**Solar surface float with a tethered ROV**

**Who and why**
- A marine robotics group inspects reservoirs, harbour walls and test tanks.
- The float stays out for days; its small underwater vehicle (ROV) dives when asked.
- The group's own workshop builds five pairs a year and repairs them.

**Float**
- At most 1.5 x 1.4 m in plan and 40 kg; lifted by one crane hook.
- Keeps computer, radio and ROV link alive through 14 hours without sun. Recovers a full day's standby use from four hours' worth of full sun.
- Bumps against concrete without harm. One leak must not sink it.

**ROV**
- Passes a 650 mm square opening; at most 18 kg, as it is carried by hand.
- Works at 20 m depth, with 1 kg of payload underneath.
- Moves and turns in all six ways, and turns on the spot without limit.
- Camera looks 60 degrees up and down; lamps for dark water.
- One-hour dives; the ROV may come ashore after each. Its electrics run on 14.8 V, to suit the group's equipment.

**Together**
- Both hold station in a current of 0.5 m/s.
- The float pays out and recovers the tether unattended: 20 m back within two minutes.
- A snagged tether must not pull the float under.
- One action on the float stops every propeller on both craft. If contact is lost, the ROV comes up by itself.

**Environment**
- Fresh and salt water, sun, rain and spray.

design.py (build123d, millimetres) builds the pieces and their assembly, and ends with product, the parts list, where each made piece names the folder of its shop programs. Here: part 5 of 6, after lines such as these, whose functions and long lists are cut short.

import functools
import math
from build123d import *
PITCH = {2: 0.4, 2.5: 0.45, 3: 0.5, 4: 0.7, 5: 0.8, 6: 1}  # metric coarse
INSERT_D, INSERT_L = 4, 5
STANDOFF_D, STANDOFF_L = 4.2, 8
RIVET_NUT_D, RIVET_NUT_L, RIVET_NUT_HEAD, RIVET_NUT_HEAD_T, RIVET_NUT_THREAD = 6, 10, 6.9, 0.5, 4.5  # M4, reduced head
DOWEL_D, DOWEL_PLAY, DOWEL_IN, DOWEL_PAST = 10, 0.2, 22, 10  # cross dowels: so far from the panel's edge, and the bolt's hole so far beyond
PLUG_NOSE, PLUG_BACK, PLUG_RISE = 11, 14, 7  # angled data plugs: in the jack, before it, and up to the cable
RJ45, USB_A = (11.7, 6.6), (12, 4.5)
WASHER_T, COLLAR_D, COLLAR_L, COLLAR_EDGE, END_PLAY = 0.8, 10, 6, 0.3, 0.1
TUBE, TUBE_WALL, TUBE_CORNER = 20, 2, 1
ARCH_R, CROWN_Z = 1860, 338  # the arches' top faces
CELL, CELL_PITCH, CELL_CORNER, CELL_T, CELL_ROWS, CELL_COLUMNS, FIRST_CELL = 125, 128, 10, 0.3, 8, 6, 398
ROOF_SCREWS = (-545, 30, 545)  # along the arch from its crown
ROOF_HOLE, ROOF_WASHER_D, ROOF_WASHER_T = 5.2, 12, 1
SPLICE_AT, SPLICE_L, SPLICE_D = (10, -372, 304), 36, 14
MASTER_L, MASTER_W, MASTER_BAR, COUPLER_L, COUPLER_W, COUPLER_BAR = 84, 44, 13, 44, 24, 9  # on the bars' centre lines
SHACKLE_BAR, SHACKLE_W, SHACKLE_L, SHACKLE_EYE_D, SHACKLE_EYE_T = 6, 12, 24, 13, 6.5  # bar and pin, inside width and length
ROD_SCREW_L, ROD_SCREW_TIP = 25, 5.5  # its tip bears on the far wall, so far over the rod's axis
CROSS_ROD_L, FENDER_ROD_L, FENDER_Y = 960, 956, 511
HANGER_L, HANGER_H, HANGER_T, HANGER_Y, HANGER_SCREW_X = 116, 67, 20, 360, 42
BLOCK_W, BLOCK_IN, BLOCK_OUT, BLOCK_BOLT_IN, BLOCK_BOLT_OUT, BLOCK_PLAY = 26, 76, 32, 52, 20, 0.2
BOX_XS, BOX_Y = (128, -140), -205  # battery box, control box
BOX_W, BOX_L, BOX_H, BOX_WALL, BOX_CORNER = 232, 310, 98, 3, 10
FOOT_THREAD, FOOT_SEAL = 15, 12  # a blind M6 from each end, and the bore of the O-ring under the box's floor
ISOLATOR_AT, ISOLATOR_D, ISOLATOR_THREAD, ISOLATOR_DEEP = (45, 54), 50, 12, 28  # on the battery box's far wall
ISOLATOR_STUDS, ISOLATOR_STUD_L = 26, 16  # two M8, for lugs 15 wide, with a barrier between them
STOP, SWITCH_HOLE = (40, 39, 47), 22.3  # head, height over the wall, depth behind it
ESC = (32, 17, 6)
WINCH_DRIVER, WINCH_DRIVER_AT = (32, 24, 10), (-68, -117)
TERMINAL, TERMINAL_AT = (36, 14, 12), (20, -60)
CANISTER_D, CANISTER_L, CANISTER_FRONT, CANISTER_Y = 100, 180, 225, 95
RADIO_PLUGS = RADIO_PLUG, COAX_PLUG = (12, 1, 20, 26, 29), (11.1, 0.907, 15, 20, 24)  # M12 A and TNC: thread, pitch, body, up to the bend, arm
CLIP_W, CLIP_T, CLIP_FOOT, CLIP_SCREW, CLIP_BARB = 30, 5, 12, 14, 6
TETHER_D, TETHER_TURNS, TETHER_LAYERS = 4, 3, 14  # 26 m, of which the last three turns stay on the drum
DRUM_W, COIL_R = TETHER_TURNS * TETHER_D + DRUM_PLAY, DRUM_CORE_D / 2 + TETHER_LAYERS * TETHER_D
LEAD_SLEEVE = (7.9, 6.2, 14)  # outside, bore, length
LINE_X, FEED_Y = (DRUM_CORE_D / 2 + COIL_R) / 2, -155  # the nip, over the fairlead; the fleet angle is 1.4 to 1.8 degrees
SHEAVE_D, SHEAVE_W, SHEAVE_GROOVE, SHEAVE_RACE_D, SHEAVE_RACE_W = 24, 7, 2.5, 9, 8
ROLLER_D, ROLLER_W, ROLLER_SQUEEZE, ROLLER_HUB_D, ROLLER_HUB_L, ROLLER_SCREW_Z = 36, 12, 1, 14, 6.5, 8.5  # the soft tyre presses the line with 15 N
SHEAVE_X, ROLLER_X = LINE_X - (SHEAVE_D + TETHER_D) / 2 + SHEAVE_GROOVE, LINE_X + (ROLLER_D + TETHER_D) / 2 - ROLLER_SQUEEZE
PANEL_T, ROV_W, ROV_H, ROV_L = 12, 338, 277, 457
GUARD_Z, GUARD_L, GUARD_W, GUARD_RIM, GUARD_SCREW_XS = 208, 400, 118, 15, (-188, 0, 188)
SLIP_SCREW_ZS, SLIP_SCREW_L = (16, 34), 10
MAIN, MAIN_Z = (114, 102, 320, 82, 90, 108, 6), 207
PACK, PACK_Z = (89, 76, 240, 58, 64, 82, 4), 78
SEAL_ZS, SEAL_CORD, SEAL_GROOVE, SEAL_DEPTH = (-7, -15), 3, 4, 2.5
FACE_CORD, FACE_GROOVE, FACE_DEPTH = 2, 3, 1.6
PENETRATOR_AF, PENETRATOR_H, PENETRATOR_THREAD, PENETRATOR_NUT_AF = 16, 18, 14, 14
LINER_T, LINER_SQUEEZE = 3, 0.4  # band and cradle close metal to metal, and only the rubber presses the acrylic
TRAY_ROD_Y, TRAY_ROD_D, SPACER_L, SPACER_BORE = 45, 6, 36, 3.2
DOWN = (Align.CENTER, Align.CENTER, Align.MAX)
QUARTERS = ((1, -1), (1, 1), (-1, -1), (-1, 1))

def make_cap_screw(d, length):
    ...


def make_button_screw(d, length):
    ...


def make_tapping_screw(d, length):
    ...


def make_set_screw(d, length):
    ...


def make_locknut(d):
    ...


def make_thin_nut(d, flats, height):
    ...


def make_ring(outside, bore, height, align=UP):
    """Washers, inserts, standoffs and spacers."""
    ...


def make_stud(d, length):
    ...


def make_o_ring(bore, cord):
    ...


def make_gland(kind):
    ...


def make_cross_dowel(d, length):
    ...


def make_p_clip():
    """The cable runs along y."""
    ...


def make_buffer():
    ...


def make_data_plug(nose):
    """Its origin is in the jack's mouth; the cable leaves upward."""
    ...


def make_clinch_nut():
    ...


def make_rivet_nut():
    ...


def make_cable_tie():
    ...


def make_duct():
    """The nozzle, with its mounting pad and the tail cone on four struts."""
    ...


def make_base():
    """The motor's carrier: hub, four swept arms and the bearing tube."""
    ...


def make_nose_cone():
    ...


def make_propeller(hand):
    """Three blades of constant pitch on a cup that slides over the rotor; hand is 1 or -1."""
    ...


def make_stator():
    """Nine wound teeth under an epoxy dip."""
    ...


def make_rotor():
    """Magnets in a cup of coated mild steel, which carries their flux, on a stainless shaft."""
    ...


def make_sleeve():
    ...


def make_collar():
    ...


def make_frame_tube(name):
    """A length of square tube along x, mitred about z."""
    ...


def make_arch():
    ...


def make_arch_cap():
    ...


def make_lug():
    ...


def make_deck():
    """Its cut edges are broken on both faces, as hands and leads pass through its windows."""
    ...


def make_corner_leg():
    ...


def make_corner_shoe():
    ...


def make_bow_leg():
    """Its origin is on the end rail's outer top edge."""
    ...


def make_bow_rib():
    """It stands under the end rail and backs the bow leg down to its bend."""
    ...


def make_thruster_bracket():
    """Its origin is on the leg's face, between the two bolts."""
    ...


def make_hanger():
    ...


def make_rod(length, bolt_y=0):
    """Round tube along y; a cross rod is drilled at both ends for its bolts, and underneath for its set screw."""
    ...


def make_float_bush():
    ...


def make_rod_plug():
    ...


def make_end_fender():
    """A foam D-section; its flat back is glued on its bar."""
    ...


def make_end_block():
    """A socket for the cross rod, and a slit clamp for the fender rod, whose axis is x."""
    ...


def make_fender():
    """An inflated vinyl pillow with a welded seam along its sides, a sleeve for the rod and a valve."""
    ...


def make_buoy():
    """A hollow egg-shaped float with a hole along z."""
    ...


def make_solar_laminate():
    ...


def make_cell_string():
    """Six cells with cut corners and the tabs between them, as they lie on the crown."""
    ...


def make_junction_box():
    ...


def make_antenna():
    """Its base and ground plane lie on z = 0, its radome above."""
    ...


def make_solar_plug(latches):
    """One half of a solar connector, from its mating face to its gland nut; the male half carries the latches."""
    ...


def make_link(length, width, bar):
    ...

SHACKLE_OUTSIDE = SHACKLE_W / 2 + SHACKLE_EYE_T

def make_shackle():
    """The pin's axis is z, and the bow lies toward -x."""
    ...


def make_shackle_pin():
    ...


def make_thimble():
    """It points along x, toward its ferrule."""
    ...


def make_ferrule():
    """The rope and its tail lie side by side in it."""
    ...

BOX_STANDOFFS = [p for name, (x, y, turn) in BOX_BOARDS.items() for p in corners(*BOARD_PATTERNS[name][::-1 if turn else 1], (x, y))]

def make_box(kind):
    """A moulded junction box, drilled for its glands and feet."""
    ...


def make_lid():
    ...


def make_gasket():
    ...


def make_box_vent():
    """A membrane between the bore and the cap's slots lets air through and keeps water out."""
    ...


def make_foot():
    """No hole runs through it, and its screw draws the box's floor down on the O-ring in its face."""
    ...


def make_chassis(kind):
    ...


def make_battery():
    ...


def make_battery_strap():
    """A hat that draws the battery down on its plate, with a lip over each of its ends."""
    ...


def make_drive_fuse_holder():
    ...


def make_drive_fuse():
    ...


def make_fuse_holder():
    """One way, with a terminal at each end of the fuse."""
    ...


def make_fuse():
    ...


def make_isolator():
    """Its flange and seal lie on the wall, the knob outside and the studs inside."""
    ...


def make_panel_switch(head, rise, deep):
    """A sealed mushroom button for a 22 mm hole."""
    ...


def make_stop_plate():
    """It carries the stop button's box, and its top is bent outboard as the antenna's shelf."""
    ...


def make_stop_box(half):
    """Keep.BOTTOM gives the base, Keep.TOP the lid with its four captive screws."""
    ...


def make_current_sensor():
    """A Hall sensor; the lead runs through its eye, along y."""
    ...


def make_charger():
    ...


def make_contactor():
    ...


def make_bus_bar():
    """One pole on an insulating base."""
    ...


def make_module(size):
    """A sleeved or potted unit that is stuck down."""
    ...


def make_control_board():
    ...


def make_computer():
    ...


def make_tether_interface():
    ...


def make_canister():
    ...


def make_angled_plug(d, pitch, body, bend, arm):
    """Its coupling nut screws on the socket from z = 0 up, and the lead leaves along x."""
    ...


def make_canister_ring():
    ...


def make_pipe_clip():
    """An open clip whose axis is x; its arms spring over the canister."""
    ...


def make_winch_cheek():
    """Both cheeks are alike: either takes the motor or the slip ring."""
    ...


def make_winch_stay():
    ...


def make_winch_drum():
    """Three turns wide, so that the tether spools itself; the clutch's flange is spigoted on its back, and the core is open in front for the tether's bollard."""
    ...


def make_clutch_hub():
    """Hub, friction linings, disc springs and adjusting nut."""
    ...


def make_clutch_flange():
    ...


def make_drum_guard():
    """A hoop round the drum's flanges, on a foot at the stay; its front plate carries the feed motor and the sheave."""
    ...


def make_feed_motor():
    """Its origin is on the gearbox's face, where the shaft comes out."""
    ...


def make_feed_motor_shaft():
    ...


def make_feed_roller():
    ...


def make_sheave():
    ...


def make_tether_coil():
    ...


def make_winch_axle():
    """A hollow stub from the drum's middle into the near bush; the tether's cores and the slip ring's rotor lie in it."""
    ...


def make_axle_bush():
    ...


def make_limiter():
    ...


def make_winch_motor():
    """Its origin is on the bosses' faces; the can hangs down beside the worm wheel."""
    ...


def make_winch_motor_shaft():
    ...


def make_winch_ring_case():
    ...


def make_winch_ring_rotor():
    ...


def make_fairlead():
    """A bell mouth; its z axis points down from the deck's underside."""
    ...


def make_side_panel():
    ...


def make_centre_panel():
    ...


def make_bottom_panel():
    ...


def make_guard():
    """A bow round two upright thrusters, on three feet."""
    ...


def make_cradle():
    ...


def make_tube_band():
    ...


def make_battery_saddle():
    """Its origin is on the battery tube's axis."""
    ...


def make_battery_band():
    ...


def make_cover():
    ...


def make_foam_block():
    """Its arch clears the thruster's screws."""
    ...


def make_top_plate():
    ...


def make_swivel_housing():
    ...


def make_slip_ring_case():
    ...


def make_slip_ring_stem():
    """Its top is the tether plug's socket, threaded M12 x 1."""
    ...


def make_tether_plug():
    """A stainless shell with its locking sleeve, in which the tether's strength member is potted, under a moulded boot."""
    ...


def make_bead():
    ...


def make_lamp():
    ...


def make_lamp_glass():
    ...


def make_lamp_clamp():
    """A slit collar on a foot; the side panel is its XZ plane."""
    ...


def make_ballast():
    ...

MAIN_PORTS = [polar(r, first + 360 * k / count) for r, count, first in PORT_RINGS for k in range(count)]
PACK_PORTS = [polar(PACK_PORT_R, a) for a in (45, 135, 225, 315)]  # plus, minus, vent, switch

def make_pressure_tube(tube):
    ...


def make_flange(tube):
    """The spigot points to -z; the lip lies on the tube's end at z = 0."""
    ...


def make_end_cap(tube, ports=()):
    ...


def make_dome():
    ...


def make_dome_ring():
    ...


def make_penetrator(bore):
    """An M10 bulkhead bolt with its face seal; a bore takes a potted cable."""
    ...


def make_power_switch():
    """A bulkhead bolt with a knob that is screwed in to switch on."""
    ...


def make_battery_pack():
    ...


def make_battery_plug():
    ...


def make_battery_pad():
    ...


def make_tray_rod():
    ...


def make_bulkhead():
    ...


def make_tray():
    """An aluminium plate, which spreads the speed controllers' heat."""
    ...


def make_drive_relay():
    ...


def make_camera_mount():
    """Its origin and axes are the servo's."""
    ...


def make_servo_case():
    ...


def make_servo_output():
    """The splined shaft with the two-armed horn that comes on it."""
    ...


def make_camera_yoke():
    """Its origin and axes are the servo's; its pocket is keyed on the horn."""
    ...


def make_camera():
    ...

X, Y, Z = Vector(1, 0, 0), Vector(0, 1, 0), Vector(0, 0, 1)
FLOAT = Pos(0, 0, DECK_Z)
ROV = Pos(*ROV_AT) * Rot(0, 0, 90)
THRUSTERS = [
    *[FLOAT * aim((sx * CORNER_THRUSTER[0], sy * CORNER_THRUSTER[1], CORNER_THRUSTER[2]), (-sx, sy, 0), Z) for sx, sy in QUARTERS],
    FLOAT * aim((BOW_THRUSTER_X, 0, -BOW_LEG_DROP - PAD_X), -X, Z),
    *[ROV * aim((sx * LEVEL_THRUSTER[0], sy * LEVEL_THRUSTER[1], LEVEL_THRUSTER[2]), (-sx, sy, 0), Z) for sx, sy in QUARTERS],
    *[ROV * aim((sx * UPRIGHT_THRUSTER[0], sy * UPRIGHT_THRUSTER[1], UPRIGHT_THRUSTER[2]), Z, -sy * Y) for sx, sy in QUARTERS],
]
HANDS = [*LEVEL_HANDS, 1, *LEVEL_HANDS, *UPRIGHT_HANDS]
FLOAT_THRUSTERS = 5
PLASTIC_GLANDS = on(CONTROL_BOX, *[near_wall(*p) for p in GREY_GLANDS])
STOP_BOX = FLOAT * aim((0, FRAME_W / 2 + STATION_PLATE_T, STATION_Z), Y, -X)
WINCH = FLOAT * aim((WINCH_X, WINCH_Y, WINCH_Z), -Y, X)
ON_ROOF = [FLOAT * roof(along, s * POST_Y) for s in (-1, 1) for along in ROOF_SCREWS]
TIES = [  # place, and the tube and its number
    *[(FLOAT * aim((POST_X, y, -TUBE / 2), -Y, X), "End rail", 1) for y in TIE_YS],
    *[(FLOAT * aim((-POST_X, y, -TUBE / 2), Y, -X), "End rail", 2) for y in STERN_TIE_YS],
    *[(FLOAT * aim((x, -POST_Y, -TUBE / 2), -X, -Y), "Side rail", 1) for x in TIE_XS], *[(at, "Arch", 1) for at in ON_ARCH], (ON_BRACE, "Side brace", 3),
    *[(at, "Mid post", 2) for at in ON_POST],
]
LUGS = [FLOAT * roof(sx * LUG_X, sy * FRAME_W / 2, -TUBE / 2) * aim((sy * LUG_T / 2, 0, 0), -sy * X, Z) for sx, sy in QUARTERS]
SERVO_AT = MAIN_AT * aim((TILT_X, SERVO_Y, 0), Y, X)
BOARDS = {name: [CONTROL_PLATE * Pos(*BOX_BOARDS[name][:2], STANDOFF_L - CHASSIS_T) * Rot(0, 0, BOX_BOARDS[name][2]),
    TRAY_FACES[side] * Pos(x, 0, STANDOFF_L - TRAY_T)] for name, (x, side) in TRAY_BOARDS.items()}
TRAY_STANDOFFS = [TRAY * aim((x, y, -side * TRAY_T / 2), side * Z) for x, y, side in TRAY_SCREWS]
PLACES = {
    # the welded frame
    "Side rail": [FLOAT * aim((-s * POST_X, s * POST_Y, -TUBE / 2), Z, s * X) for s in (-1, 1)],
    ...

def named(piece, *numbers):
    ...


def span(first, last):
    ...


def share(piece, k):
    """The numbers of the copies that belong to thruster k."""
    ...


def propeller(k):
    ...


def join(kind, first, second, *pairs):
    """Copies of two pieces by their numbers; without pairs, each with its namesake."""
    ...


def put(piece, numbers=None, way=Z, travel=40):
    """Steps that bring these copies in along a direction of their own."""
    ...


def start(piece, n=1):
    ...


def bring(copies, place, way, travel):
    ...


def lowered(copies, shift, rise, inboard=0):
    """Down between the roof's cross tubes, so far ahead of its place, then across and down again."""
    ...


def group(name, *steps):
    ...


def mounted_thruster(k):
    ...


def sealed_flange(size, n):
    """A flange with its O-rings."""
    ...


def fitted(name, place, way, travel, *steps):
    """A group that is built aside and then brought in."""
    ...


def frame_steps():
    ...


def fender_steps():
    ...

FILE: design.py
def box_steps():
    def glands(name, numbers):
        return put(name, numbers) + put(f"{name} nut", numbers, travel=8)

    def vent(n):
        return put("Box vent", [n]) + put("Grey gland nut", [len(PLASTIC_GLANDS) + n], travel=8)

    def both(battery, control, *way):
        return [step for copy, x in zip((battery, control), BOX_XS) for step in lowered([copy], -x, *way)]

    bench = [
        *group("battery box", start("Battery box"), glands("White gland", [1, 3]), glands("Metal gland", [1]), vent(1)),
        *group("control box", start("Control box"), glands("White gland", [2, 4]), glands("Grey gland", span(1, 4)), glands("Metal gland", span(2, 10)), vent(2)),
        *group("battery plate", start("Battery plate"), put("Clinch nut", [1, 2]), put("Drive fuse holder"), put("Fuse holder", [1, 2]),
            put("Block screw", span(1, 6)), put("Drive fuse"), put("Drive fuse nut"), put("Charge fuse"), put("Logic fuse", [1]), put("Battery"),
            put("Battery strap", travel=90), put("Strap screw")),
        *group("control plate", start("Control plate"), put("Clinch nut", span(3, 8)), put("Standoff", span(1, 12), -Z), *[put(name, [1]) for name in BOARDS],
            put("Standoff screw"), put("Solar charger"), put("Contactor"), put("Chassis screw"), put("Bus bar", [1, 2]), put("Current sensor"),
            put("Block screw", span(7, 12)), put("Speed controller", span(1, FLOAT_THRUSTERS)), put("Winch driver"), put("Signal terminal"),
            put("Network plug", [1, 2], X, 20), put("USB plug", [1], X, 20))]
    stop_lid = fitted("stop lid", STOP_BOX, Z, 60, start("Stop box lid"), put("Stop button", travel=50), put("Switch nut", travel=50))
    return [
        *bench, *put("Box foot"), *put("Foot screw"), *put("Bolt seal"), *both("@battery box", "@control box", 110, 2 * TUBE),
        *both("@battery plate", "@control plate", 110), *put("Box bolt", travel=100), *put("Deck screw"), *put("Box nut", [1, 2]),
        *put("Isolator switch", travel=60), {"put": named("Isolator nut"), "path": [[0, -ISOLATOR_DEEP - ISOLATOR_STUD_L, 0], [0, 0, BOX_H]]},
        *both(*named("Box gasket"), 50), *both(*named("Box lid"), 50), *put("Lid screw"),
        *put("Stop box", travel=80), *put("Stop box screw"), *put("Stop box nut"), *glands("Metal gland", [11]), *stop_lid,
        *winch_steps(), *put("Pipe clip", [1, 3]), *lowered(named("Pipe clip", 2), -CLIP_W, 20), *put("Clip screw"),
        {"put": ["Radio canister-1", "Radio locking ring-1"], "path": [[CANISTER_L, 0, 0], [0, 0, CROWN_Z]]},
        *put("Canister stop"), *put("Box nut", [3]), *put("Radio plug", travel=12), *put("Coax plug", travel=12)]


def winch_steps():
    def cheek(n):
        return [*start("Winch cheek", n), *put("Cross dowel", [2 * n + 3, 2 * n + 4])]

    guard = fitted(
        "drum guard", WINCH, Z, 80, start("Drum guard"), bring(["Feed motor-1", "Feed motor shaft-1"], WINCH, Z, 40), put("Feed motor screw"),
        put("Feed roller", way=-Z), put("Roller screw"), bring(["Sheave-1", "Sheave race-1"], WINCH, -Z, 40), put("Sheave bolt"), put("Sheave nut"))
    drum = fitted(
        "drum", WINCH, Z, 80, start("Winch drum"), put("Winch axle", travel=60), put("Lead grommet", travel=20),
        bring(["Slip clutch hub-1", "Slip clutch flange-1"], WINCH, -Z, 30), put("Clutch screw"),
        [{"put": named("Tether coil"), "in_place": "wound"}])
    winch = group(
        "winch", cheek(1), put("Winch stay", way=X), put("Cross dowel", span(1, 4)), put("Stay screw", [1, 2], travel=50),
        bring(["Winch motor-1", "Winch motor shaft-1"], WINCH, -Z, 50), put("Compression limiter"), put("Winch motor screw"), guard, put("Drum guard screw"), drum,
        put("Clutch bolt", travel=140), put("Clutch nut", travel=140), fitted("near cheek", WINCH, Z, 40, cheek(2), put("Axle bush")),
        put("Stay screw", [3, 4], travel=50), bring(["Winch ring case-1", "Winch ring rotor-1"], WINCH, Z, 50), put("Winch ring screw"),
        put("Axle set screw", travel=140))
    return [*put("Fairlead"), *put("Fairlead screw"), *winch, *lowered(["@winch"], 62, 4), *put("Winch screw")]


def drive_and_roof_steps():
    return [
        *put("Thruster bracket", way=X), *put("Bracket bolt"), *put("Bracket nut", travel=20),
        *[step for k in range(FLOAT_THRUSTERS) for step in mounted_thruster(k)],
        {"put": named("Cable tie"), "in_place": "tied"}, *bring(named("Lead splice"), FLOAT, Z, 80),
        *put("Rivet nut"), *bring(["Solar laminate-1", *named("Solar cells"), "Junction box-1"], FLOAT, Z, 60), *put("Roof washer"), *put("Roof screw"),
        *put("Antenna"), *bring(named("Rope ferrule", *span(1, 4)), FLOAT, Z, 60),
        *bring(named("Solar socket"), FLOAT, -Y, 80), *put("Solar plug"),
        *bring(["Master link-1", *named("Coupling link"), *named("Rope thimble", *span(1, 4))], FLOAT, Z, 60),
        *[step for n, lug in enumerate(LUGS, 1) for step in bring([f"Shackle-{n}", f"Rope thimble-{n + 4}", f"Rope ferrule-{n + 4}"], lug, Y, 120)],
        *put("Shackle pin", travel=30)]


def electronics_steps():
    tray = fitted(
        "tray", ROV, X, 240, start("Tray"), put("Standoff", span(13, 24), -Z), put("Drive relay"), put("Fuse holder", [3]),
        put("Block screw", span(13, 16)), put("Logic fuse", [2]), *[put(name, [2]) for name in BOARDS], put("Board screw"),
        put("Network plug", [3, 4], X, PLUG_NOSE + 0.5), put("USB plug", [2], X, 20), put("Bus bar", [3, 4]), put("Bus bolt"), put("Bus nut"),
        put("Speed controller", span(FLOAT_THRUSTERS + 1, len(THRUSTERS))))
    camera = fitted(
        "camera", ROV, X, 40, start("Bulkhead", 2), put("Camera mount", way=X), put("Mount screw"), bring(["Servo case-1", "Servo output-1"], SERVO_AT, Z, 40),
        put("Servo screw"), put("Camera yoke"), put("Yoke screw"), put("Camera"), put("Camera screw"))
    dome_end = fitted("dome end", ROV, X, 90, sealed_flange("Large", 2), put("Dome"), put("Dome ring", travel=60), put("Dome screw"))
    ports = fitted(
        "ports", ROV, -X, 40, start("Penetrator cap"), put("Penetrator", span(1, 12)), put("Vent plug", [1]), put("Depth sensor"),
        put("Penetrator nut", span(1, 14)))
    return fitted(
        "electronics", ROV, Z, 140, sealed_flange("Large", 1), ports, put("Cap screw", span(1, 6)),
        put("Tray stud"), put("Tray spacer", travel=60), put("Bulkhead", [1]), put("Tray rod"), tray, camera, put("Rod screw"),
        bring(named("Electronics tube"), ROV, X, 380), dome_end, [{"put": named("Tube liner"), "in_place": "wound"}])


def battery_tube_steps():
    blank_end = fitted("blank end", ROV, X, 40, sealed_flange("Small", 2), put("Blank cap"), put("Cap screw", span(11, 14)))
    ports = fitted(
        "battery ports", ROV, -X, 40, start("Battery cap"), put("Penetrator", [13, 14]), put("Vent plug", [2]), put("Power switch"),
        put("Penetrator nut", span(15, 18)))
    lead_end = fitted("lead end", ROV, -X, 40, sealed_flange("Small", 1), ports, put("Cap screw", span(7, 10)))
    return fitted(
        "battery tube", ROV, Z, 80, start("Battery tube"), blank_end, put("Battery pad", [2], -Z, 240), put("Battery pack", way=-Z, travel=240),
        *[put("Battery pad", [n], -Z, 70) for n in (1, 3)], put("Battery plug", way=-Z, travel=70), lead_end)


def side_steps(n, side):
    """A side panel with its guard, two centre panels and four thrusters."""
    quarters = [fitted(
        f"quarter {q}", ROV, -side * Y, 60, start("Centre panel", q), put("Cross dowel", [11 + 2 * q, 12 + 2 * q]), mounted_thruster(FLOAT_THRUSTERS + q - 1),
        put("Foam block", [q], Y), put("Blue cover", [q], Z, 100), put("Cover screw", [2 * q - 1, 2 * q])) for q in (n, n + 2)]
    return fitted(
        f"side {n}", ROV, side * Y, 160, start("Side panel", n), put("Cross dowel", [25 + 2 * n, 26 + 2 * n]),
        *[mounted_thruster(FLOAT_THRUSTERS + 3 + q) for q in (n, n + 2)], put("Thruster guard", [n], Y, 130), put("Cross dowel", span(18 + 3 * n, 20 + 3 * n)),
        put("Guard screw", span(3 * n - 2, 3 * n)), *quarters, put("Panel screw", span(6 * n - 5, 6 * n - 2)),
    ) + put("Panel screw", [6 * n - 1, 6 * n])


def order():
    rov = fitted(
        "ROV", ROV, X, 100, start("Bottom panel"), put("Cross dowel", span(9, 12)), put("Battery saddle"), put("Saddle screw"), put("Ballast weight"),
        put("Ballast screw"), battery_tube_steps(), put("Battery band"), put("Battery band screw"), side_steps(1, -1), side_steps(2, 1),
        put("Cradle", way=Y, travel=140), put("Cradle screw", travel=24), electronics_steps(), put("Tube band", way=Y, travel=80), put("Band screw"),
        put("Lamp clamp", way=Y), put("Lamp screw"), *[bring([f"Lamp-{n}", f"Lamp glass-{n}"], ROV, X, 90) for n in (1, 2)],
        put("Lamp bolt", travel=20), put("Lamp nut", travel=10), put("Lead clip", travel=GUARD_W + 10), put("Lead clip screw", travel=GUARD_W + 20),
        fitted("top plate", ROV, Z, 40, start("Top plate"), put("Clinch nut", span(9, 14))), put("Plate screw"),
        bring(["Slip ring case-1", "Slip ring stem-1"], ROV, Z, 40), put("Swivel housing", travel=80), put("Swivel screw"), put("Slip ring screw"),
        put("Tether plug"), bring(named("Strop bead"), ROV, -X, 40))
    return [*frame_steps(), *fender_steps(), *box_steps(), *drive_and_roof_steps(), *rov]


def joins():
    corner_sides, corner_ends = [(n, 1 + (sy > 0)) for n, (_, sy) in enumerate(QUARTERS, 1)], [(n, 1 + (sx < 0)) for n, (sx, _) in enumerate(QUARTERS, 1)]
    all_pairs = [(a, b) for a in (1, 2) for b in (1, 2)]
    return [
        # the frame is TIG welded
        *join("weld", "Side rail", "End rail", *all_pairs), *join("weld", "Cross tube", "Side rail", *all_pairs),
        *join("weld", "Deck", "Cross tube", (1, 1), (1, 2)),
        *join("weld", "Deck", "Side rail", (1, 1), (1, 2)), *join("weld", "Deck", "End rail", (1, 1), (1, 2)), *join("weld", "Bow leg", "End rail"),
        *join("weld", "Bow rib", "End rail"), *join("weld", "Bow rib", "Bow leg"),
        *[weld for piece in ("Corner post", "Corner leg", "Corner shoe") for weld in join("weld", piece, "Side rail", *corner_sides)],
        *join("weld", "Corner leg", "End rail", *corner_ends),
        *join("weld", "Mid post", "Side rail"), *join("weld", "Mid post", "Arch"), *join("weld", "Side brace", "Corner post"),
        *join("weld", "Side brace", "Mid post", *corner_sides),
        *join("weld", "End brace", "Corner post", (1, 1), (1, 2), (2, 3), (2, 4)), *join("weld", "Stop plate", "Mid post", (1, 2)),
        *join("weld", "Cross tube", "Arch", *[(a, b) for a in span(3, 6) for b in (1, 2)]),
        *join("weld", "Bumper arm", "End rail", *corner_ends), *join("weld", "Bumper arm", "Cross tube", *[(a, b + 6) for a, b in corner_ends]),
        *join("weld", "Arch cap", "Cross tube", *[(a + 4, b + 6) for a, b in corner_ends]),
        *[weld for piece in ("Corner post", "Arch cap", "Lifting lug") for weld in join("weld", piece, "Arch", *corner_sides)],
        *[tie for n, (_, tube, m) in enumerate(TIES, 1) for tie in join("tie", "Cable tie", tube, (n, m))],
        *join("crimp", "Rivet nut", "Arch", *[(n, 1 + (n > len(ROOF_SCREWS))) for n in span(1, len(ON_ROOF))]),
        *join("glue", "Solar cells", "Solar laminate", *[(n, 1) for n in span(1, CELL_ROWS)]),  # the module's maker laminates them in under a clear film
        *join("glue", "Junction box", "Solar laminate"),  # by the module's maker
        *join("glue", "Arch", "Solar laminate", (1, 1), (2, 1)), *join("glue", "Cross tube", "Solar laminate", *[(n, 1) for n in span(3, 6)]),  # on structural tape
        *join("glue", "Antenna", "Stop plate"),  # on its own adhesive pad
        *join("glue", "End fender", "Cross tube", (1, 7), (2, 8)),  # in contact adhesive
        *join("press", "Axle bush", "Winch cheek", (1, 2)), *join("linked", "Tether coil", "Winch drum"),
        *join("glue", "Lead grommet", "Winch drum"),  # in the sealant that pots the tether's splice
        *join("press", "Network plug", "Computer", (1, 1), (3, 2)), *join("press", "Network plug", "Tether interface", (2, 1), (4, 2)),
        *join("press", "USB plug", "Computer"),  # latches and sprung contacts hold the data plugs
        *join("clamp", "End block", "Fender rod", *[(n, (n + 1) // 2) for n in span(1, 4)]),
        *join("press", "Orange fender", "Fender rod", *[(n, (n + 1) // 2) for n in span(1, 4)]),  # it is threaded on limp, and its sleeve grips once it is inflated
        *join("press", "Rod plug", "Fender rod", *[(n, (n + 1) // 2) for n in span(1, 4)]),
        *join("linked", "Coupling link", "Master link", *[(n, 1) for n in span(1, 4)]), *join("linked", "Coupling link", "Rope thimble"),
        *join("linked", "Shackle", "Rope thimble", *[(n, n + 4) for n in span(1, 4)]), *join("linked", "Shackle pin", "Lifting lug"),
        *join("rests", "Coupling link", "Solar cells", (1, 6), (3, 7)),  # all four links lie loose on the roof, and the ropes keep them aboard
        *join("clamp", "Pipe clip", "Radio canister", (1, 1), (2, 1)),
        *join("press", "Charge fuse", "Fuse holder"), *join("press", "Logic fuse", "Fuse holder", (1, 2), (2, 3)),
        *join("press", "Battery plug", "Battery pack"),  # sprung contacts hold these, and they pull out by hand
        *join("press", "Standoff", "Control plate", *[(n, 1) for n in span(1, len(BOX_STANDOFFS))]),  # self-clinching, like the nuts
        *join("press", "Standoff", "Tray", *[(len(BOX_STANDOFFS) + n, 1) for n in span(1, len(TRAY_STANDOFFS))]),
        *[seat for plate, numbers in (("Battery plate", span(1, 2)), ("Control plate", span(3, 8)), ("Top plate", span(9, 14)))
            for seat in join("press", "Clinch nut", plate, *[(n, 1) for n in numbers])],
        *join("glue", "Speed controller", "Control plate", *[(n, 1) for n in span(1, FLOAT_THRUSTERS)]),  # on heat-conducting tape
        *join("glue", "Speed controller", "Tray", *[(n, 1) for n in span(FLOAT_THRUSTERS + 1, len(THRUSTERS))]),  # on heat-conducting tape
        *join("glue", "Winch driver", "Control plate"), *join("glue", "Signal terminal", "Control plate"),
        *join("glue", "Tube liner", "Electronics tube", (1, 1), (2, 1)),  # self-adhesive
        *join("glue", "Stator", "Motor base"),  # in epoxy, centred by a shim in the air gap while it cures
        *join("press", "Sleeve bearing", "Motor base", *[(n, k + 1) for k in range(len(THRUSTERS)) for n in share("Sleeve bearing", k)]),  # rotor and collar trap their flanges
        *join("press", "Pad insert", "Duct", *[(n, k + 1) for k in range(len(THRUSTERS)) for n in share("Pad insert", k)]),  # knurled, and melted in
        *join("clamp", "Tube band", "Tube liner"), *join("clamp", "Battery band", "Battery tube"), *join("clamp", "Lamp clamp", "Lamp"),
        # The flanges are pushed in on their O-rings. In air a vacuum of 0.3 bar holds them in, under water the pressure does
        *[grip for size, tube in (("Large", "Electronics tube"), ("Small", "Battery tube"))
            for grip in join("press", f"{size} radial seal", tube, *[(n, 1) for n in span(1, 4)])],
    ]


def turning(k):
    blades, n = propeller(k)
    return [f"{blades}-{n}", *[copy for piece in ("Rotor", "Thrust washer", "Shaft collar", "Collar screw", "Propeller screw")
        for copy in named(piece, *share(piece, k))]]


# ---------------------------------------------------------------- materials and bought units

STAINLESS = ("stainless steel 316", "stainless steel")
ANODISED, BLUE_ANODISED = ("aluminium 6061-T6", "black anodised aluminium"), ("aluminium 6061-T6", "blue anodised aluminium")
BARE_ALUMINIUM = ("aluminium 6061-T6", "aluminium")  # in stainless steel the frame would lie awash on these fenders
SHEET_ALUMINIUM, PALE_ALUMINIUM = ("aluminium 5052-H32", "aluminium"), ("aluminium 5052-H32", "#e4f2ee paint")
BLACK_NYLON, BLUE_NYLON = ("PA12", "black plastic"), ("PA12", "#45b4ec plastic")
BLACK_HDPE, BLACK_ABS, WHITE_ACETAL, CLEAR_ACRYLIC = ("HDPE", "black plastic"), ("ABS", "black plastic"), ("acetal (POM)", "white plastic"), ("acrylic",
    "clear")
RIGID_FOAM, SOFT_FOAM = ("foam", "#e8d9a0 plastic"), ("foam", "black rubber")  # the blocks are rigid polyurethane buoyancy foam
BOARD_STOCK = ("FR4", "green plastic")
BOX_WHITE = "#ececea plastic"

MODULE = "flexible solar panel 29 V 170 W, 1153 x 810"
MOTOR = "flooded brushless outrunner motor core with 4 mm shaft, 9 teeth, 470 KV, 7 to 20 V, 390 W"
SLING = "four-leg lifting bridle 500 kg: master link, coupling links, and coated wire ropes with thimble eyes and 6 mm screw-pin shackles"
TILT_SERVO = "camera tilt servo 5 V, metal gears, 180 degrees, 0.18 N m"
SLIP_RING = "sealed slip ring swivel with M12 socket, 4 ways, 100 m, 500 N"
RADIO = "radio modem and satellite receiver in a sealed canister, USB on an M12 socket, TNC antenna socket, 5 V 3 W"
WINCH_DRIVE = "sealed wiper-type worm gear motor 12 V 60 W, 40 rpm, 6 N m, 25 N m at stall, self-locking, with Hall encoder"
SLIP_CLUTCH = "stainless friction torque limiter 45 with drive flange, bore 12, 2 to 10 N m, set to 5.5 N m"
FEED_DRIVE = "sealed spur gear motor 37 mm, 12 V, 300 rpm, 0.12 N m, 0.42 N m at stall, IP67"
LINE_SHEAVE = "acetal U-groove pulley 24 x 7 for 4 mm line, on a sealed stainless race, bore 5"
WINCH_SLIP_RING = "sealed capsule slip ring with flange, 4 ways, IP67"
STOP_STATION = "push button enclosure 68 x 68 x 62, one 22 mm hole, IP67"
LAMP = "subsea LED lamp 10 to 48 V 15 W, dimmable"


def made(folder, stock):
    return {"folder": folder, "material": stock[0], "finish": stock[1]}


def unit(name, material, finish, grams, *threads):
    return {"bought": name, "material": material, "finish": finish, "grams": grams, **({"threads": list(threads)} if threads else {})}


def a4(name):
    return {"bought": name, "material": STAINLESS[0], "finish": STAINLESS[1]}


def seal(name):
    return {"bought": name, "material": "rubber NBR", "finish": "black rubber"}


def thread(male, d, pitch, z0, z1, x=0, y=0):
    return {"male": male, "d": d, "pitch": pitch, "from": [x, y, z0], "to": [x, y, z1]}


def cross_dowel(d, length, grams):
    across = {"male": False, "d": d, "pitch": PITCH[d], "from": [-DOWEL_D / 2, 0, -length / 2], "to": [DOWEL_D / 2, 0, -length / 2]}
    return unit(f"cross dowel barrel nut M{d}, {DOWEL_D} x {length}, slotted, stainless", *STAINLESS, grams, across)


PORT_THREAD = thread(True, 10, 1.5, 0, -PENETRATOR_THREAD)
CORNER_NAMES = ("front right", "front left", "rear right", "rear left")
AXES = [*[f"float {c} propeller" for c in CORNER_NAMES], "float bow propeller",
    *[f"ROV {c} {kind} propeller" for kind in ("level", "upright") for c in CORNER_NAMES]]
TILTING = ["Servo output-1", "Camera yoke-1", "Yoke screw-1", "Camera-1", *named("Camera screw")]
WINDING = [*[f"{piece}-1" for piece in ("Winch drum", "Winch axle", "Tether coil", "Lead grommet", "Slip clutch flange",
    "Axle set screw", "Winch ring rotor")], *named("Clutch screw")]
MOVING = {
    "swivel": ["Slip ring stem-1", "Tether plug-1"], "camera": TILTING, "winch shaft": ["Winch motor shaft-1", "Slip clutch hub-1", "Clutch bolt-1", "Clutch nut-1"],
    "drum": WINDING, "feed roller": ["Feed motor shaft-1", "Feed roller-1", "Roller screw-1"], "sheave": ["Sheave-1"],
    **{f"rotor {k + 1}": turning(k) for k in range(len(THRUSTERS))}}


def pay_out(angle):
    line = angle * (COIL_R - TETHER_D / 2)
    return {"winch": angle, "tether feed": round(line / (ROLLER_D / 2)), "sheave": round(line / (LINE_X - SHEAVE_X))}


def spin(turns_float, turns_level, turns_upright):
    turns = [turns_float] * FLOAT_THRUSTERS + [turns_level] * 4 + [turns_upright] * 4
    return {axis: 360 * hand * n for axis, hand, n in zip(AXES, HANDS, turns)}


if __name__ == "__main__":
    assembly = Compound(children=[
        *[at * make_frame_tube("Side rail") for at in PLACES["Side rail"]],  # Side rail
        *[at * make_frame_tube("End rail") for at in PLACES["End rail"]],  # End rail
        *[at * make_frame_tube("Cross tube") for at in PLACES["Cross tube"]],  # Cross tube
        *[at * make_deck() for at in PLACES["Deck"]],  # Deck
        *[at * make_frame_tube("Corner post") for at in PLACES["Corner post"]],  # Corner post
        *[at * make_frame_tube("Mid post") for at in PLACES["Mid post"]],  # Mid post
        *[at * make_frame_tube("Side brace") for at in PLACES["Side brace"]],  # Side brace
        *[at * make_frame_tube("End brace") for at in PLACES["End brace"]],  # End brace
        *[at * make_frame_tube("Bumper arm") for at in PLACES["Bumper arm"]],  # Bumper arm
        *[at * make_arch() for at in PLACES["Arch"]],  # Arch
        *[at * make_arch_cap() for at in PLACES["Arch cap"]],  # Arch cap
        *[at * make_lug() for at in PLACES["Lifting lug"]],  # Lifting lug
        *[at * make_stop_plate() for at in PLACES["Stop plate"]],  # Stop plate
        *[at * make_corner_leg() for at in PLACES["Corner leg"]],  # Corner leg
        *[at * make_corner_shoe() for at in PLACES["Corner shoe"]],  # Corner shoe
        *[at * make_bow_leg() for at in PLACES["Bow leg"]],  # Bow leg
        *[at * make_bow_rib() for at in PLACES["Bow rib"]],  # Bow rib
        *[at * make_thruster_bracket() for at in PLACES["Thruster bracket"]],  # Thruster bracket
        *[at * make_button_screw(5, 20) for at in PLACES["Bracket bolt"]],  # Bracket bolt
        *[at * make_locknut(5) for at in PLACES["Bracket nut"]],  # Bracket nut
        *[at * make_cable_tie() for at in PLACES["Cable tie"]],  # Cable tie
        *[at * make_button_screw(6, 12) for at in PLACES["Deck screw"]],  # Deck screw
        *[at * make_hanger() for at in PLACES["Hanger"]],  # Hanger
        *[at * make_cross_dowel(6, HANGER_T) for at in PLACES["Hanger dowel"]],  # Hanger dowel
        *[at * make_button_screw(6, 30) for at in PLACES["Hanger screw"]],  # Hanger screw
        *[at * make_set_screw(6, ROD_SCREW_L) for at in PLACES["Rod set screw"]],  # Rod set screw
        *[at * make_rod(CROSS_ROD_L, FENDER_Y - BLOCK_BOLT_IN) for at in PLACES["Cross rod"]],  # Cross rod
        *[at * make_buoy() for at in PLACES["White float"]],  # White float
        *[at * make_float_bush() for at in PLACES["Float bush"]],  # Float bush
        *[at * make_rod(FENDER_ROD_L) for at in PLACES["Fender rod"]],  # Fender rod
        *[at * make_fender() for at in PLACES["Orange fender"]],  # Orange fender
        *[at * make_end_block() for at in PLACES["End block"]],  # End block
        *[at * make_rod_plug() for at in PLACES["Rod plug"]],  # Rod plug
        *[at * make_button_screw(5, 35) for at in PLACES["Block bolt"]],  # Block bolt
        *[at * make_locknut(5) for at in PLACES["Block nut"]],  # Block nut
        *[at * make_end_fender() for at in PLACES["End fender"]],  # End fender
        *[at * make_solar_laminate() for at in PLACES["Solar laminate"]],  # Solar laminate
        *[at * make_cell_string() for at in PLACES["Solar cells"]],  # Solar cells
        *[at * make_junction_box() for at in PLACES["Junction box"]],  # Junction box
        *[at * make_rivet_nut() for at in PLACES["Rivet nut"]],  # Rivet nut
        *[at * make_ring(ROOF_WASHER_D, 4.3, ROOF_WASHER_T) for at in PLACES["Roof washer"]],  # Roof washer
        *[at * make_button_screw(4, 16) for at in PLACES["Roof screw"]],  # Roof screw
        *[at * make_solar_plug(True) for at in PLACES["Solar plug"]],  # Solar plug
        *[at * make_solar_plug(False) for at in PLACES["Solar socket"]],  # Solar socket
        *[at * make_ring(SPLICE_D, 11, SPLICE_L) for at in PLACES["Lead splice"]],  # Lead splice
        *[at * make_link(MASTER_L, MASTER_W, MASTER_BAR) for at in PLACES["Master link"]],  # Master link
        *[at * make_link(COUPLER_L, COUPLER_W, COUPLER_BAR) for at in PLACES["Coupling link"]],  # Coupling link
        *[at * make_ferrule() for at in PLACES["Rope ferrule"]],  # Rope ferrule
        *[at * make_thimble() for at in PLACES["Rope thimble"]],  # Rope thimble
        *[at * make_shackle() for at in PLACES["Shackle"]],  # Shackle
        *[at * make_shackle_pin() for at in PLACES["Shackle pin"]],  # Shackle pin
        *[at * make_antenna() for at in PLACES["Antenna"]],  # Antenna
        *[at * make_foot() for at in PLACES["Box foot"]],  # Box foot
        *[at * make_button_screw(6, 14) for at in PLACES["Foot screw"]],  # Foot screw
        *[at * make_box("battery") for at in PLACES["Battery box"]],  # Battery box
        *[at * make_box("control") for at in PLACES["Control box"]],  # Control box
        *[at * make_gasket() for at in PLACES["Box gasket"]],  # Box gasket
        *[at * make_lid() for at in PLACES["Box lid"]],  # Box lid
        *[at * make_tapping_screw(4.2, 25) for at in PLACES["Lid screw"]],  # Lid screw
        *[at * make_o_ring(FOOT_SEAL, FACE_CORD) for at in PLACES["Bolt seal"]],  # Bolt seal
        *[at * make_cap_screw(6, 25) for at in PLACES["Box bolt"]],  # Box bolt
        *[at * make_locknut(6) for at in PLACES["Box nut"]],  # Box nut
        *[at * make_gland("white") for at in PLACES["White gland"]],  # White gland
        *[at * make_thin_nut(20, 26, 6) for at in PLACES["White gland nut"]],  # White gland nut
        *[at * make_gland("grey") for at in PLACES["Grey gland"]],  # Grey gland
        *[at * make_box_vent() for at in PLACES["Box vent"]],  # Box vent
        *[at * make_thin_nut(12, 18, 5) for at in PLACES["Grey gland nut"]],  # Grey gland nut
        *[at * make_gland("metal") for at in PLACES["Metal gland"]],  # Metal gland
        *[at * make_thin_nut(12, 15, 2.8) for at in PLACES["Metal gland nut"]],  # Metal gland nut
        *[at * make_isolator() for at in PLACES["Isolator switch"]],  # Isolator switch
        *[at * make_thin_nut(ISOLATOR_D, 60, 6) for at in PLACES["Isolator nut"]],  # Isolator nut
        *[at * make_panel_switch(*STOP) for at in PLACES["Stop button"]],  # Stop button
        *[at * make_thin_nut(22, 27, 6) for at in PLACES["Switch nut"]],  # Switch nut
        *[at * make_stop_box(Keep.BOTTOM) for at in PLACES["Stop box"]],  # Stop box
        *[at * make_stop_box(Keep.TOP) for at in PLACES["Stop box lid"]],  # Stop box lid
        *[at * make_cap_screw(4, 14) for at in PLACES["Stop box screw"]],  # Stop box screw
        *[at * make_locknut(4) for at in PLACES["Stop box nut"]],  # Stop box nut
        *[at * make_chassis("battery") for at in PLACES["Battery plate"]],  # Battery plate
        *[at * make_battery() for at in PLACES["Battery"]],  # Battery
        *[at * make_battery_strap() for at in PLACES["Battery strap"]],  # Battery strap
        *[at * make_cap_screw(4, 8) for at in PLACES["Strap screw"]],  # Strap screw
        *[at * make_drive_fuse_holder() for at in PLACES["Drive fuse holder"]],  # Drive fuse holder
        *[at * make_drive_fuse() for at in PLACES["Drive fuse"]],  # Drive fuse
        *[at * make_locknut(5) for at in PLACES["Drive fuse nut"]],  # Drive fuse nut
        *[at * make_fuse_holder() for at in PLACES["Fuse holder"]],  # Fuse holder
        *[at * make_fuse() for at in PLACES["Charge fuse"]],  # Charge fuse
        *[at * make_fuse() for at in PLACES["Logic fuse"]],  # Logic fuse
        *[at * make_chassis("control") for at in PLACES["Control plate"]],  # Control plate
        *[at * make_ring(STANDOFF_D, 2.5, STANDOFF_L) for at in PLACES["Standoff"]],  # Standoff
        *[at * make_cap_screw(2.5, 6) for at in PLACES["Standoff screw"]],  # Standoff screw
        *[at * make_charger() for at in PLACES["Solar charger"]],  # Solar charger
        *[at * make_contactor() for at in PLACES["Contactor"]],  # Contactor
        *[at * make_current_sensor() for at in PLACES["Current sensor"]],  # Current sensor
        *[at * make_module(WINCH_DRIVER) for at in PLACES["Winch driver"]],  # Winch driver
        *[at * make_module(TERMINAL) for at in PLACES["Signal terminal"]],  # Signal terminal
        *[at * make_cap_screw(4, 10) for at in PLACES["Chassis screw"]],  # Chassis screw
        *[at * make_cap_screw(3, 10) for at in PLACES["Block screw"]],  # Block screw
        *[at * make_pipe_clip() for at in PLACES["Pipe clip"]],  # Pipe clip
        *[at * make_tapping_screw(4.2, 13) for at in PLACES["Clip screw"]],  # Clip screw
        *[at * make_canister() for at in PLACES["Radio canister"]],  # Radio canister
        *[at * make_canister_ring() for at in PLACES["Radio locking ring"]],  # Radio locking ring
        *[at * make_angled_plug(*RADIO_PLUG) for at in PLACES["Radio plug"]],  # Radio plug
        *[at * make_angled_plug(*COAX_PLUG) for at in PLACES["Coax plug"]],  # Coax plug
        *[at * make_buffer() for at in PLACES["Canister stop"]],  # Canister stop
        *[at * make_fairlead() for at in PLACES["Fairlead"]],  # Fairlead
        *[at * make_tapping_screw(4.2, 13) for at in PLACES["Fairlead screw"]],  # Fairlead screw
        *[at * make_winch_cheek() for at in PLACES["Winch cheek"]],  # Winch cheek
        *[at * make_winch_stay() for at in PLACES["Winch stay"]],  # Winch stay
        *[at * make_button_screw(5, 40) for at in PLACES["Stay screw"]],  # Stay screw
        *[at * make_button_screw(5, 30) for at in PLACES["Winch screw"]],  # Winch screw
        *[at * make_axle_bush() for at in PLACES["Axle bush"]],  # Axle bush
        *[at * make_winch_axle() for at in PLACES["Winch axle"]],  # Winch axle
        *[at * make_winch_drum() for at in PLACES["Winch drum"]],  # Winch drum
        *[at * make_tether_coil() for at in PLACES["Tether coil"]],  # Tether coil
        *[at * make_ring(*LEAD_SLEEVE) for at in PLACES["Lead grommet"]],  # Lead grommet
        *[at * make_clutch_hub() for at in PLACES["Slip clutch hub"]],  # Slip clutch hub
        *[at * make_clutch_flange() for at in PLACES["Slip clutch flange"]],  # Slip clutch flange
        *[at * make_tapping_screw(4.2, 16) for at in PLACES["Clutch screw"]],  # Clutch screw
        *[at * make_cap_screw(4, 30) for at in PLACES["Clutch bolt"]],  # Clutch bolt
        *[at * make_locknut(4) for at in PLACES["Clutch nut"]],  # Clutch nut
        *[at * make_winch_motor() for at in PLACES["Winch motor"]],  # Winch motor
        *[at * make_winch_motor_shaft() for at in PLACES["Winch motor shaft"]],  # Winch motor shaft
        *[at * make_limiter() for at in PLACES["Compression limiter"]],  # Compression limiter
        *[at * make_button_screw(6, 25) for at in PLACES["Winch motor screw"]],  # Winch motor screw
        *[at * make_winch_ring_case() for at in PLACES["Winch ring case"]],  # Winch ring case
        *[at * make_winch_ring_rotor() for at in PLACES["Winch ring rotor"]],  # Winch ring rotor
        *[at * make_tapping_screw(4.2, 13) for at in PLACES["Winch ring screw"]],  # Winch ring screw
        *[at * make_set_screw(4, 12) for at in PLACES["Axle set screw"]],  # Axle set screw
        *[at * make_drum_guard() for at in PLACES["Drum guard"]],  # Drum guard
        *[at * make_tapping_screw(4.2, 25) for at in PLACES["Drum guard screw"]],  # Drum guard screw
        *[at * make_feed_motor() for at in PLACES["Feed motor"]],  # Feed motor
        *[at * make_feed_motor_shaft() for at in PLACES["Feed motor shaft"]],  # Feed motor shaft
        *[at * make_button_screw(3, 8) for at in PLACES["Feed motor screw"]],  # Feed motor screw
        *[at * make_feed_roller() for at in PLACES["Feed roller"]],  # Feed roller
        *[at * make_set_screw(3, 4) for at in PLACES["Roller screw"]],  # Roller screw
        *[at * make_sheave() for at in PLACES["Sheave"]],  # Sheave
        *[at * make_ring(SHEAVE_RACE_D, 5.05, SHEAVE_RACE_W, Align.CENTER) for at in PLACES["Sheave race"]],  # Sheave race
        *[at * make_cap_screw(5, 35) for at in PLACES["Sheave bolt"]],  # Sheave bolt
        *[at * make_locknut(5) for at in PLACES["Sheave nut"]],  # Sheave nut
        *[at * make_computer() for at in PLACES["Computer"]],  # Computer
        *[at * make_tether_interface() for at in PLACES["Tether interface"]],  # Tether interface
        *[at * make_control_board() for at in PLACES["Control board"]],  # Control board
        *[at * make_data_plug(RJ45) for at in PLACES["Network plug"]],  # Network plug
        *[at * make_data_plug(USB_A) for at in PLACES["USB plug"]],  # USB plug
        *[at * make_cross_dowel(5, PANEL_T) for at in PLACES["Cross dowel"]],  # Cross dowel
        *[at * make_clinch_nut() for at in PLACES["Clinch nut"]],  # Clinch nut
        *[at * make_bus_bar() for at in PLACES["Bus bar"]],  # Bus bar
        *[at * make_module(ESC) for at in PLACES["Speed controller"]],  # Speed controller
        *[at * make_duct() for at in PLACES["Duct"]],  # Duct
        *[at * make_ring(INSERT_D, 3, INSERT_L, DOWN) for at in PLACES["Pad insert"]],  # Pad insert
        *[at * make_base() for at in PLACES["Motor base"]],  # Motor base
        *[at * make_tapping_screw(2.2, 9.5) for at in PLACES["Arm screw"]],  # Arm screw
        *[at * make_sleeve() for at in PLACES["Sleeve bearing"]],  # Sleeve bearing
        *[at * make_stator() for at in PLACES["Stator"]],  # Stator
        *[at * make_rotor() for at in PLACES["Rotor"]],  # Rotor
        *[at * make_ring(9, 4.3, WASHER_T) for at in PLACES["Thrust washer"]],  # Thrust washer
        *[at * make_collar() for at in PLACES["Shaft collar"]],  # Shaft collar
        *[at * make_set_screw(3, 4) for at in PLACES["Collar screw"]],  # Collar screw
        *[at * make_propeller(1) for at in PLACES["Right propeller"]],  # Right propeller
        *[at * make_propeller(-1) for at in PLACES["Left propeller"]],  # Left propeller
        *[at * make_button_screw(3, 5) for at in PLACES["Propeller screw"]],  # Propeller screw
        *[at * make_nose_cone() for at in PLACES["Nose cone"]],  # Nose cone
        *[at * make_tapping_screw(2.9, 13) for at in PLACES["Nose screw"]],  # Nose screw
        *[at * make_button_screw(3, 10) for at in PLACES["Short pad screw"]],  # Short pad screw
        *[at * make_button_screw(3, 16) for at in PLACES["Long pad screw"]],  # Long pad screw
        *[at * make_side_panel() for at in PLACES["Side panel"]],  # Side panel
        *[at * make_centre_panel() for at in PLACES["Centre panel"]],  # Centre panel
        *[at * make_bottom_panel() for at in PLACES["Bottom panel"]],  # Bottom panel
        *[at * make_button_screw(5, 40) for at in PLACES["Panel screw"]],  # Panel screw
        *[at * make_guard() for at in PLACES["Thruster guard"]],  # Thruster guard
        *[at * make_button_screw(5, 40) for at in PLACES["Guard screw"]],  # Guard screw
        *[at * make_cradle() for at in PLACES["Cradle"]],  # Cradle
        *[at * make_cap_screw(4, 20) for at in PLACES["Cradle screw"]],  # Cradle screw
        *[at * make_tube_band() for at in PLACES["Tube band"]],  # Tube band
        *[at * make_ring(MAIN[0] + 2 * LINER_T, MAIN[0], PANEL_T) for at in PLACES["Tube liner"]],  # Tube liner
        *[at * make_cap_screw(4, 20) for at in PLACES["Band screw"]],  # Band screw
        *[at * make_battery_saddle() for at in PLACES["Battery saddle"]],  # Battery saddle
        *[at * make_tapping_screw(4.2, 25) for at in PLACES["Saddle screw"]],  # Saddle screw
        *[at * make_battery_band() for at in PLACES["Battery band"]],  # Battery band
        *[at * make_tapping_screw(4.2, 25) for at in PLACES["Battery band screw"]],  # Battery band screw
        *[at * make_ballast() for at in PLACES["Ballast weight"]],  # Ballast weight
        *[at * make_tapping_screw(4.2, 25) for at in PLACES["Ballast screw"]],  # Ballast screw
        *[at * make_foam_block() for at in PLACES["Foam block"]],  # Foam block
        *[at * make_cover() for at in PLACES["Blue cover"]],  # Blue cover
        *[at * make_tapping_screw(4.2, 25) for at in PLACES["Cover screw"]],  # Cover screw
        *[at * make_lamp() for at in PLACES["Lamp"]],  # Lamp
        *[at * make_lamp_glass() for at in PLACES["Lamp glass"]],  # Lamp glass
        *[at * make_lamp_clamp() for at in PLACES["Lamp clamp"]],  # Lamp clamp
        *[at * make_tapping_screw(4.2, 16) for at in PLACES["Lamp screw"]],  # Lamp screw
        *[at * make_cap_screw(3, 16) for at in PLACES["Lamp bolt"]],  # Lamp bolt
        *[at * make_locknut(3) for at in PLACES["Lamp nut"]],  # Lamp nut
        *[at * make_p_clip() for at in PLACES["Lead clip"]],  # Lead clip
        *[at * make_tapping_screw(4.2, 13) for at in PLACES["Lead clip screw"]],  # Lead clip screw
        *[at * make_top_plate() for at in PLACES["Top plate"]],  # Top plate
        *[at * make_button_screw(5, 35) for at in PLACES["Plate screw"]],  # Plate screw
        *[at * make_swivel_housing() for at in PLACES["Swivel housing"]],  # Swivel housing
        *[at * make_cap_screw(4, 12) for at in PLACES["Swivel screw"]],  # Swivel screw
        *[at * make_slip_ring_case() for at in PLACES["Slip ring case"]],  # Slip ring case
        *[at * make_slip_ring_stem() for at in PLACES["Slip ring stem"]],  # Slip ring stem
        *[at * make_set_screw(4, SLIP_SCREW_L) for at in PLACES["Slip ring screw"]],  # Slip ring screw
        *[at * make_tether_plug() for at in PLACES["Tether plug"]],  # Tether plug
        *[at * make_bead() for at in PLACES["Strop bead"]],  # Strop bead
        *[at * make_pressure_tube(MAIN) for at in PLACES["Electronics tube"]],  # Electronics tube
        *[at * make_flange(MAIN) for at in PLACES["Large flange"]],  # Large flange
        *[at * make_o_ring(97, SEAL_CORD) for at in PLACES["Large radial seal"]],  # Large radial seal
        *[at * make_o_ring(MAIN[4], FACE_CORD) for at in PLACES["Large face seal"]],  # Large face seal
        *[at * make_end_cap(MAIN, tuple(MAIN_PORTS)) for at in PLACES["Penetrator cap"]],  # Penetrator cap
        *[at * make_dome() for at in PLACES["Dome"]],  # Dome
        *[at * make_dome_ring() for at in PLACES["Dome ring"]],  # Dome ring
        *[at * make_cap_screw(3, 14) for at in PLACES["Dome screw"]],  # Dome screw
        *[at * make_pressure_tube(PACK) for at in PLACES["Battery tube"]],  # Battery tube
        *[at * make_flange(PACK) for at in PLACES["Small flange"]],  # Small flange
        *[at * make_o_ring(71, SEAL_CORD) for at in PLACES["Small radial seal"]],  # Small radial seal
        *[at * make_o_ring(PACK[4], FACE_CORD) for at in PLACES["Small face seal"]],  # Small face seal
        *[at * make_end_cap(PACK, tuple(PACK_PORTS)) for at in PLACES["Battery cap"]],  # Battery cap
        *[at * make_end_cap(PACK) for at in PLACES["Blank cap"]],  # Blank cap
        *[at * make_cap_screw(3, 12) for at in PLACES["Cap screw"]],  # Cap screw
        *[at * make_penetrator(6.4) for at in PLACES["Penetrator"]],  # Penetrator
        *[at * make_penetrator(0) for at in PLACES["Vent plug"]],  # Vent plug
        *[at * make_penetrator(0) for at in PLACES["Depth sensor"]],  # Depth sensor
        *[at * make_power_switch() for at in PLACES["Power switch"]],  # Power switch
        *[at * make_thin_nut(10, PENETRATOR_NUT_AF, 5) for at in PLACES["Penetrator nut"]],  # Penetrator nut
        *[at * make_battery_pack() for at in PLACES["Battery pack"]],  # Battery pack
        *[at * make_battery_plug() for at in PLACES["Battery plug"]],  # Battery plug
        *[at * make_battery_pad() for at in PLACES["Battery pad"]],  # Battery pad
        *[at * make_stud(3, 54) for at in PLACES["Tray stud"]],  # Tray stud
        *[at * make_ring(TRAY_ROD_D, SPACER_BORE, SPACER_L) for at in PLACES["Tray spacer"]],  # Tray spacer
        *[at * make_bulkhead() for at in PLACES["Bulkhead"]],  # Bulkhead
        *[at * make_tray_rod() for at in PLACES["Tray rod"]],  # Tray rod
        *[at * make_cap_screw(3, 10) for at in PLACES["Rod screw"]],  # Rod screw
        *[at * make_tray() for at in PLACES["Tray"]],  # Tray
        *[at * make_drive_relay() for at in PLACES["Drive relay"]],  # Drive relay
        *[at * make_cap_screw(2.5, 6) for at in PLACES["Board screw"]],  # Board screw
        *[at * make_cap_screw(3, 20) for at in PLACES["Bus bolt"]],  # Bus bolt
        *[at * make_locknut(3) for at in PLACES["Bus nut"]],  # Bus nut
        *[at * make_camera_mount() for at in PLACES["Camera mount"]],  # Camera mount
        *[at * make_tapping_screw(2.9, 9.5) for at in PLACES["Mount screw"]],  # Mount screw
        *[at * make_servo_case() for at in PLACES["Servo case"]],  # Servo case
        *[at * make_servo_output() for at in PLACES["Servo output"]],  # Servo output
        *[at * make_tapping_screw(2.2, 9.5) for at in PLACES["Servo screw"]],  # Servo screw
        *[at * make_camera_yoke() for at in PLACES["Camera yoke"]],  # Camera yoke
        *[at * make_cap_screw(2, 6) for at in PLACES["Yoke screw"]],  # Yoke screw
        *[at * make_camera() for at in PLACES["Camera"]],  # Camera
        *[at * make_tapping_screw(2.2, 6.5) for at in PLACES["Camera screw"]],  # Camera screw
    ])

    moving = {copy for copies in MOVING.values() for copy in copies}
    product = {
        "name": "Solar surface float with tethered ROV",
        "yearly": 5,
        "pieces": {
            "Side rail": made("side_rail", BARE_ALUMINIUM),
            "End rail": made("end_rail", BARE_ALUMINIUM),
            "Cross tube": made("cross_tube", BARE_ALUMINIUM),
            "Deck": made("deck", SHEET_ALUMINIUM),
            "Corner post": made("corner_post", BARE_ALUMINIUM),
            "Mid post": made("mid_post", BARE_ALUMINIUM),
            "Side brace": made("side_brace", BARE_ALUMINIUM),
            "End brace": made("end_brace", BARE_ALUMINIUM),
            "Bumper arm": made("bumper_arm", BARE_ALUMINIUM),
            "Arch": made("arch", BARE_ALUMINIUM),
            "Arch cap": made("arch_cap", SHEET_ALUMINIUM),
            "Lifting lug": made("lifting_lug", SHEET_ALUMINIUM),
            "Stop plate": made("stop_plate", SHEET_ALUMINIUM),
            "Corner leg": made("corner_leg", BARE_ALUMINIUM),
            "Corner shoe": made("corner_shoe", BARE_ALUMINIUM),
            "Bow leg": made("bow_leg", SHEET_ALUMINIUM),
            "Bow rib": made("bow_rib", SHEET_ALUMINIUM),
            "Thruster bracket": made("thruster_bracket", BLACK_NYLON),
            "Bracket bolt": a4("ISO7380 M5x20"),  # stainless screws in aluminium get barrier paste
            "Bracket nut": a4("ISO7040 M5"),
            "Cable tie": unit("weatherproof nylon strap tie 4.8 mm, closed on the square tube", "PA6", "black plastic", 1.2),
            "Deck screw": a4("ISO7380 M6x12"),
            "Hanger": made("hanger", BLACK_HDPE),
            "Hanger dowel": cross_dowel(6, HANGER_T, 10.5),
            "Hanger screw": a4("ISO7380 M6x30"),  # screws in cross dowels are set with thread locker
            "Rod set screw": a4("ISO4026 M6x25"),
            "Cross rod": made("cross_rod", BARE_ALUMINIUM),
            "White float": unit("marine float 140 x 270 with 17 mm centre hole", "HDPE", "white plastic", 300),
            "Float bush": made("float_bush", BLACK_HDPE),
            "Fender rod": made("fender_rod", BARE_ALUMINIUM),
            "Orange fender": unit("inflatable hole-through fender 190 x 430", "PVC", "#ff6a14 plastic", 620),
            "End block": made("end_block", BLACK_NYLON),
            "Rod plug": unit("ribbed end plug for 16 x 2 round tube", "LDPE", "light grey plastic", 1.5),
            "Block bolt": a4("ISO7380 M5x35"),
            "Block nut": a4("ISO7040 M5"),
            "End fender": unit("closed-cell EVA foam fender profile, D-section 30 x 35, 810 long", *SOFT_FOAM, 140),
            "Solar laminate": unit(MODULE, "PET", "white plastic", 2380),
            "Solar cells": unit(MODULE, "silicon", "#262a40 plastic", 55),
            "Junction box": unit(MODULE, "PC", "#303236 plastic", 80),
            "Rivet nut": unit("stainless rivet nut M4 for 2 mm wall, small head", *STAINLESS, 1.1,
                thread(False, 4, 0.7, RIVET_NUT_THREAD - RIVET_NUT_L, -RIVET_NUT_L)),
            "Roof washer": unit("stainless mudguard washer 4.3 x 12 x 1", *STAINLESS, 0.8),
            "Roof screw": a4("ISO7380 M4x16"),  # set with thread locker
            "Solar plug": unit("MC4 solar connector, male, 30 A, keyed, IP67", "PC", "black plastic", 11),
            "Solar socket": unit("MC4 solar connector, female, 30 A, keyed, IP67", "PC", "black plastic", 11),
            "Lead splice": unit("adhesive-lined heat-shrink branch sleeve", "PVC", "black plastic", 3),
            "Master link": unit(SLING, "steel", "#e6c817 paint", 225),
            "Coupling link": unit(SLING, "steel", "#e03c2a paint", 60),
            "Rope ferrule": unit("swaged oval ferrule for 4 mm wire rope", "aluminium 5052-H32", "aluminium", 3),
            "Rope thimble": unit(SLING, *STAINLESS, 3),
            "Shackle": unit(SLING, *STAINLESS, 21, thread(False, 6, 1, -SHACKLE_W / 2, -SHACKLE_OUTSIDE)),
            "Shackle pin": unit(SLING, *STAINLESS, 7, thread(True, 6, 1, -SHACKLE_OUTSIDE - SHACKLE_W / 2, -2 * SHACKLE_OUTSIDE)),
            "Antenna": unit("adhesive satellite and radio antenna 60 x 60 x 14, IP67, with diplexer and coaxial lead", "ASA", "white plastic", 60),
            "Box foot": made("box_foot", WHITE_ACETAL),
            "Foot screw": a4("ISO7380 M6x14"),  # set with thread locker for plastics
            "Battery box": unit("junction box 310 x 232 x 135 IP66, drilled for the battery", "ABS", BOX_WHITE, 720),  # the shop drills its holes
            "Control box": unit("junction box 310 x 232 x 135 IP66, drilled for the controls", "ABS", BOX_WHITE, 720),  # the shop drills its holes
            "Box gasket": unit("lid gasket for junction box 310 x 232", "silicone", "grey rubber", 8),
            "Box lid": unit("lid for junction box 310 x 232", "ABS", BOX_WHITE, 420),
            "Lid screw": a4("TAPPING 4.2x25"),
            "Bolt seal": seal("ORING 12x2"),
            "Box bolt": a4("ISO4762 M6x25"),  # set with thread locker for plastics
            "Box nut": a4("ISO7040 M6"),
            "White gland": unit("white dome gland M20 for 8 to 13 mm cable, sealed", "PA6", "white plastic", 10, thread(True, 20, 1.5, 0, -9)),
            "White gland nut": unit("gland locknut M20 x 1.5, nylon", "PA6", "white plastic", 2, thread(False, 20, 1.5, 0, 6)),
            "Grey gland": unit("grey dome gland M12 for 6 mm cable, sealed", "PA6", "light grey plastic", 4, thread(True, 12, 1.5, 0, -8)),
            "Box vent": unit("pressure-equalising vent M12 with PTFE membrane and O-ring, sealed, IP68", "PA6", "light grey plastic", 3, thread(True, 12, 1.5, 0, -8)),
            "Grey gland nut": unit("gland locknut M12 x 1.5, nylon", "PA6", "light grey plastic", 1, thread(False, 12, 1.5, 0, 5)),
            "Metal gland": unit("nickel-plated dome gland M12 for 4 to 6 mm cable, sealed", "brass", "nickel", 14, thread(True, 12, 1.5, 0, -6)),
            "Metal gland nut": unit("gland locknut M12 x 1.5, brass", "brass", "nickel", 2, thread(False, 12, 1.5, 0, 2.8)),

            "Isolator switch": unit("battery isolator switch 100 A, M8 studs, with panel seal, IP67", "PA6", "black plastic", 150,
                thread(True, ISOLATOR_D, 1.5, 0, -ISOLATOR_THREAD)),
            "Isolator nut": unit("switch fixing nut M50 x 1.5", "PA6", "black plastic", 8, thread(False, ISOLATOR_D, 1.5, 0, 6)),
            "Stop button": unit("emergency stop button 22 mm, 40 mm head, twist release, 2 NC, IP67", "PA6", "red plastic", 50, thread(True, 22, 1.5, 0, -13)),
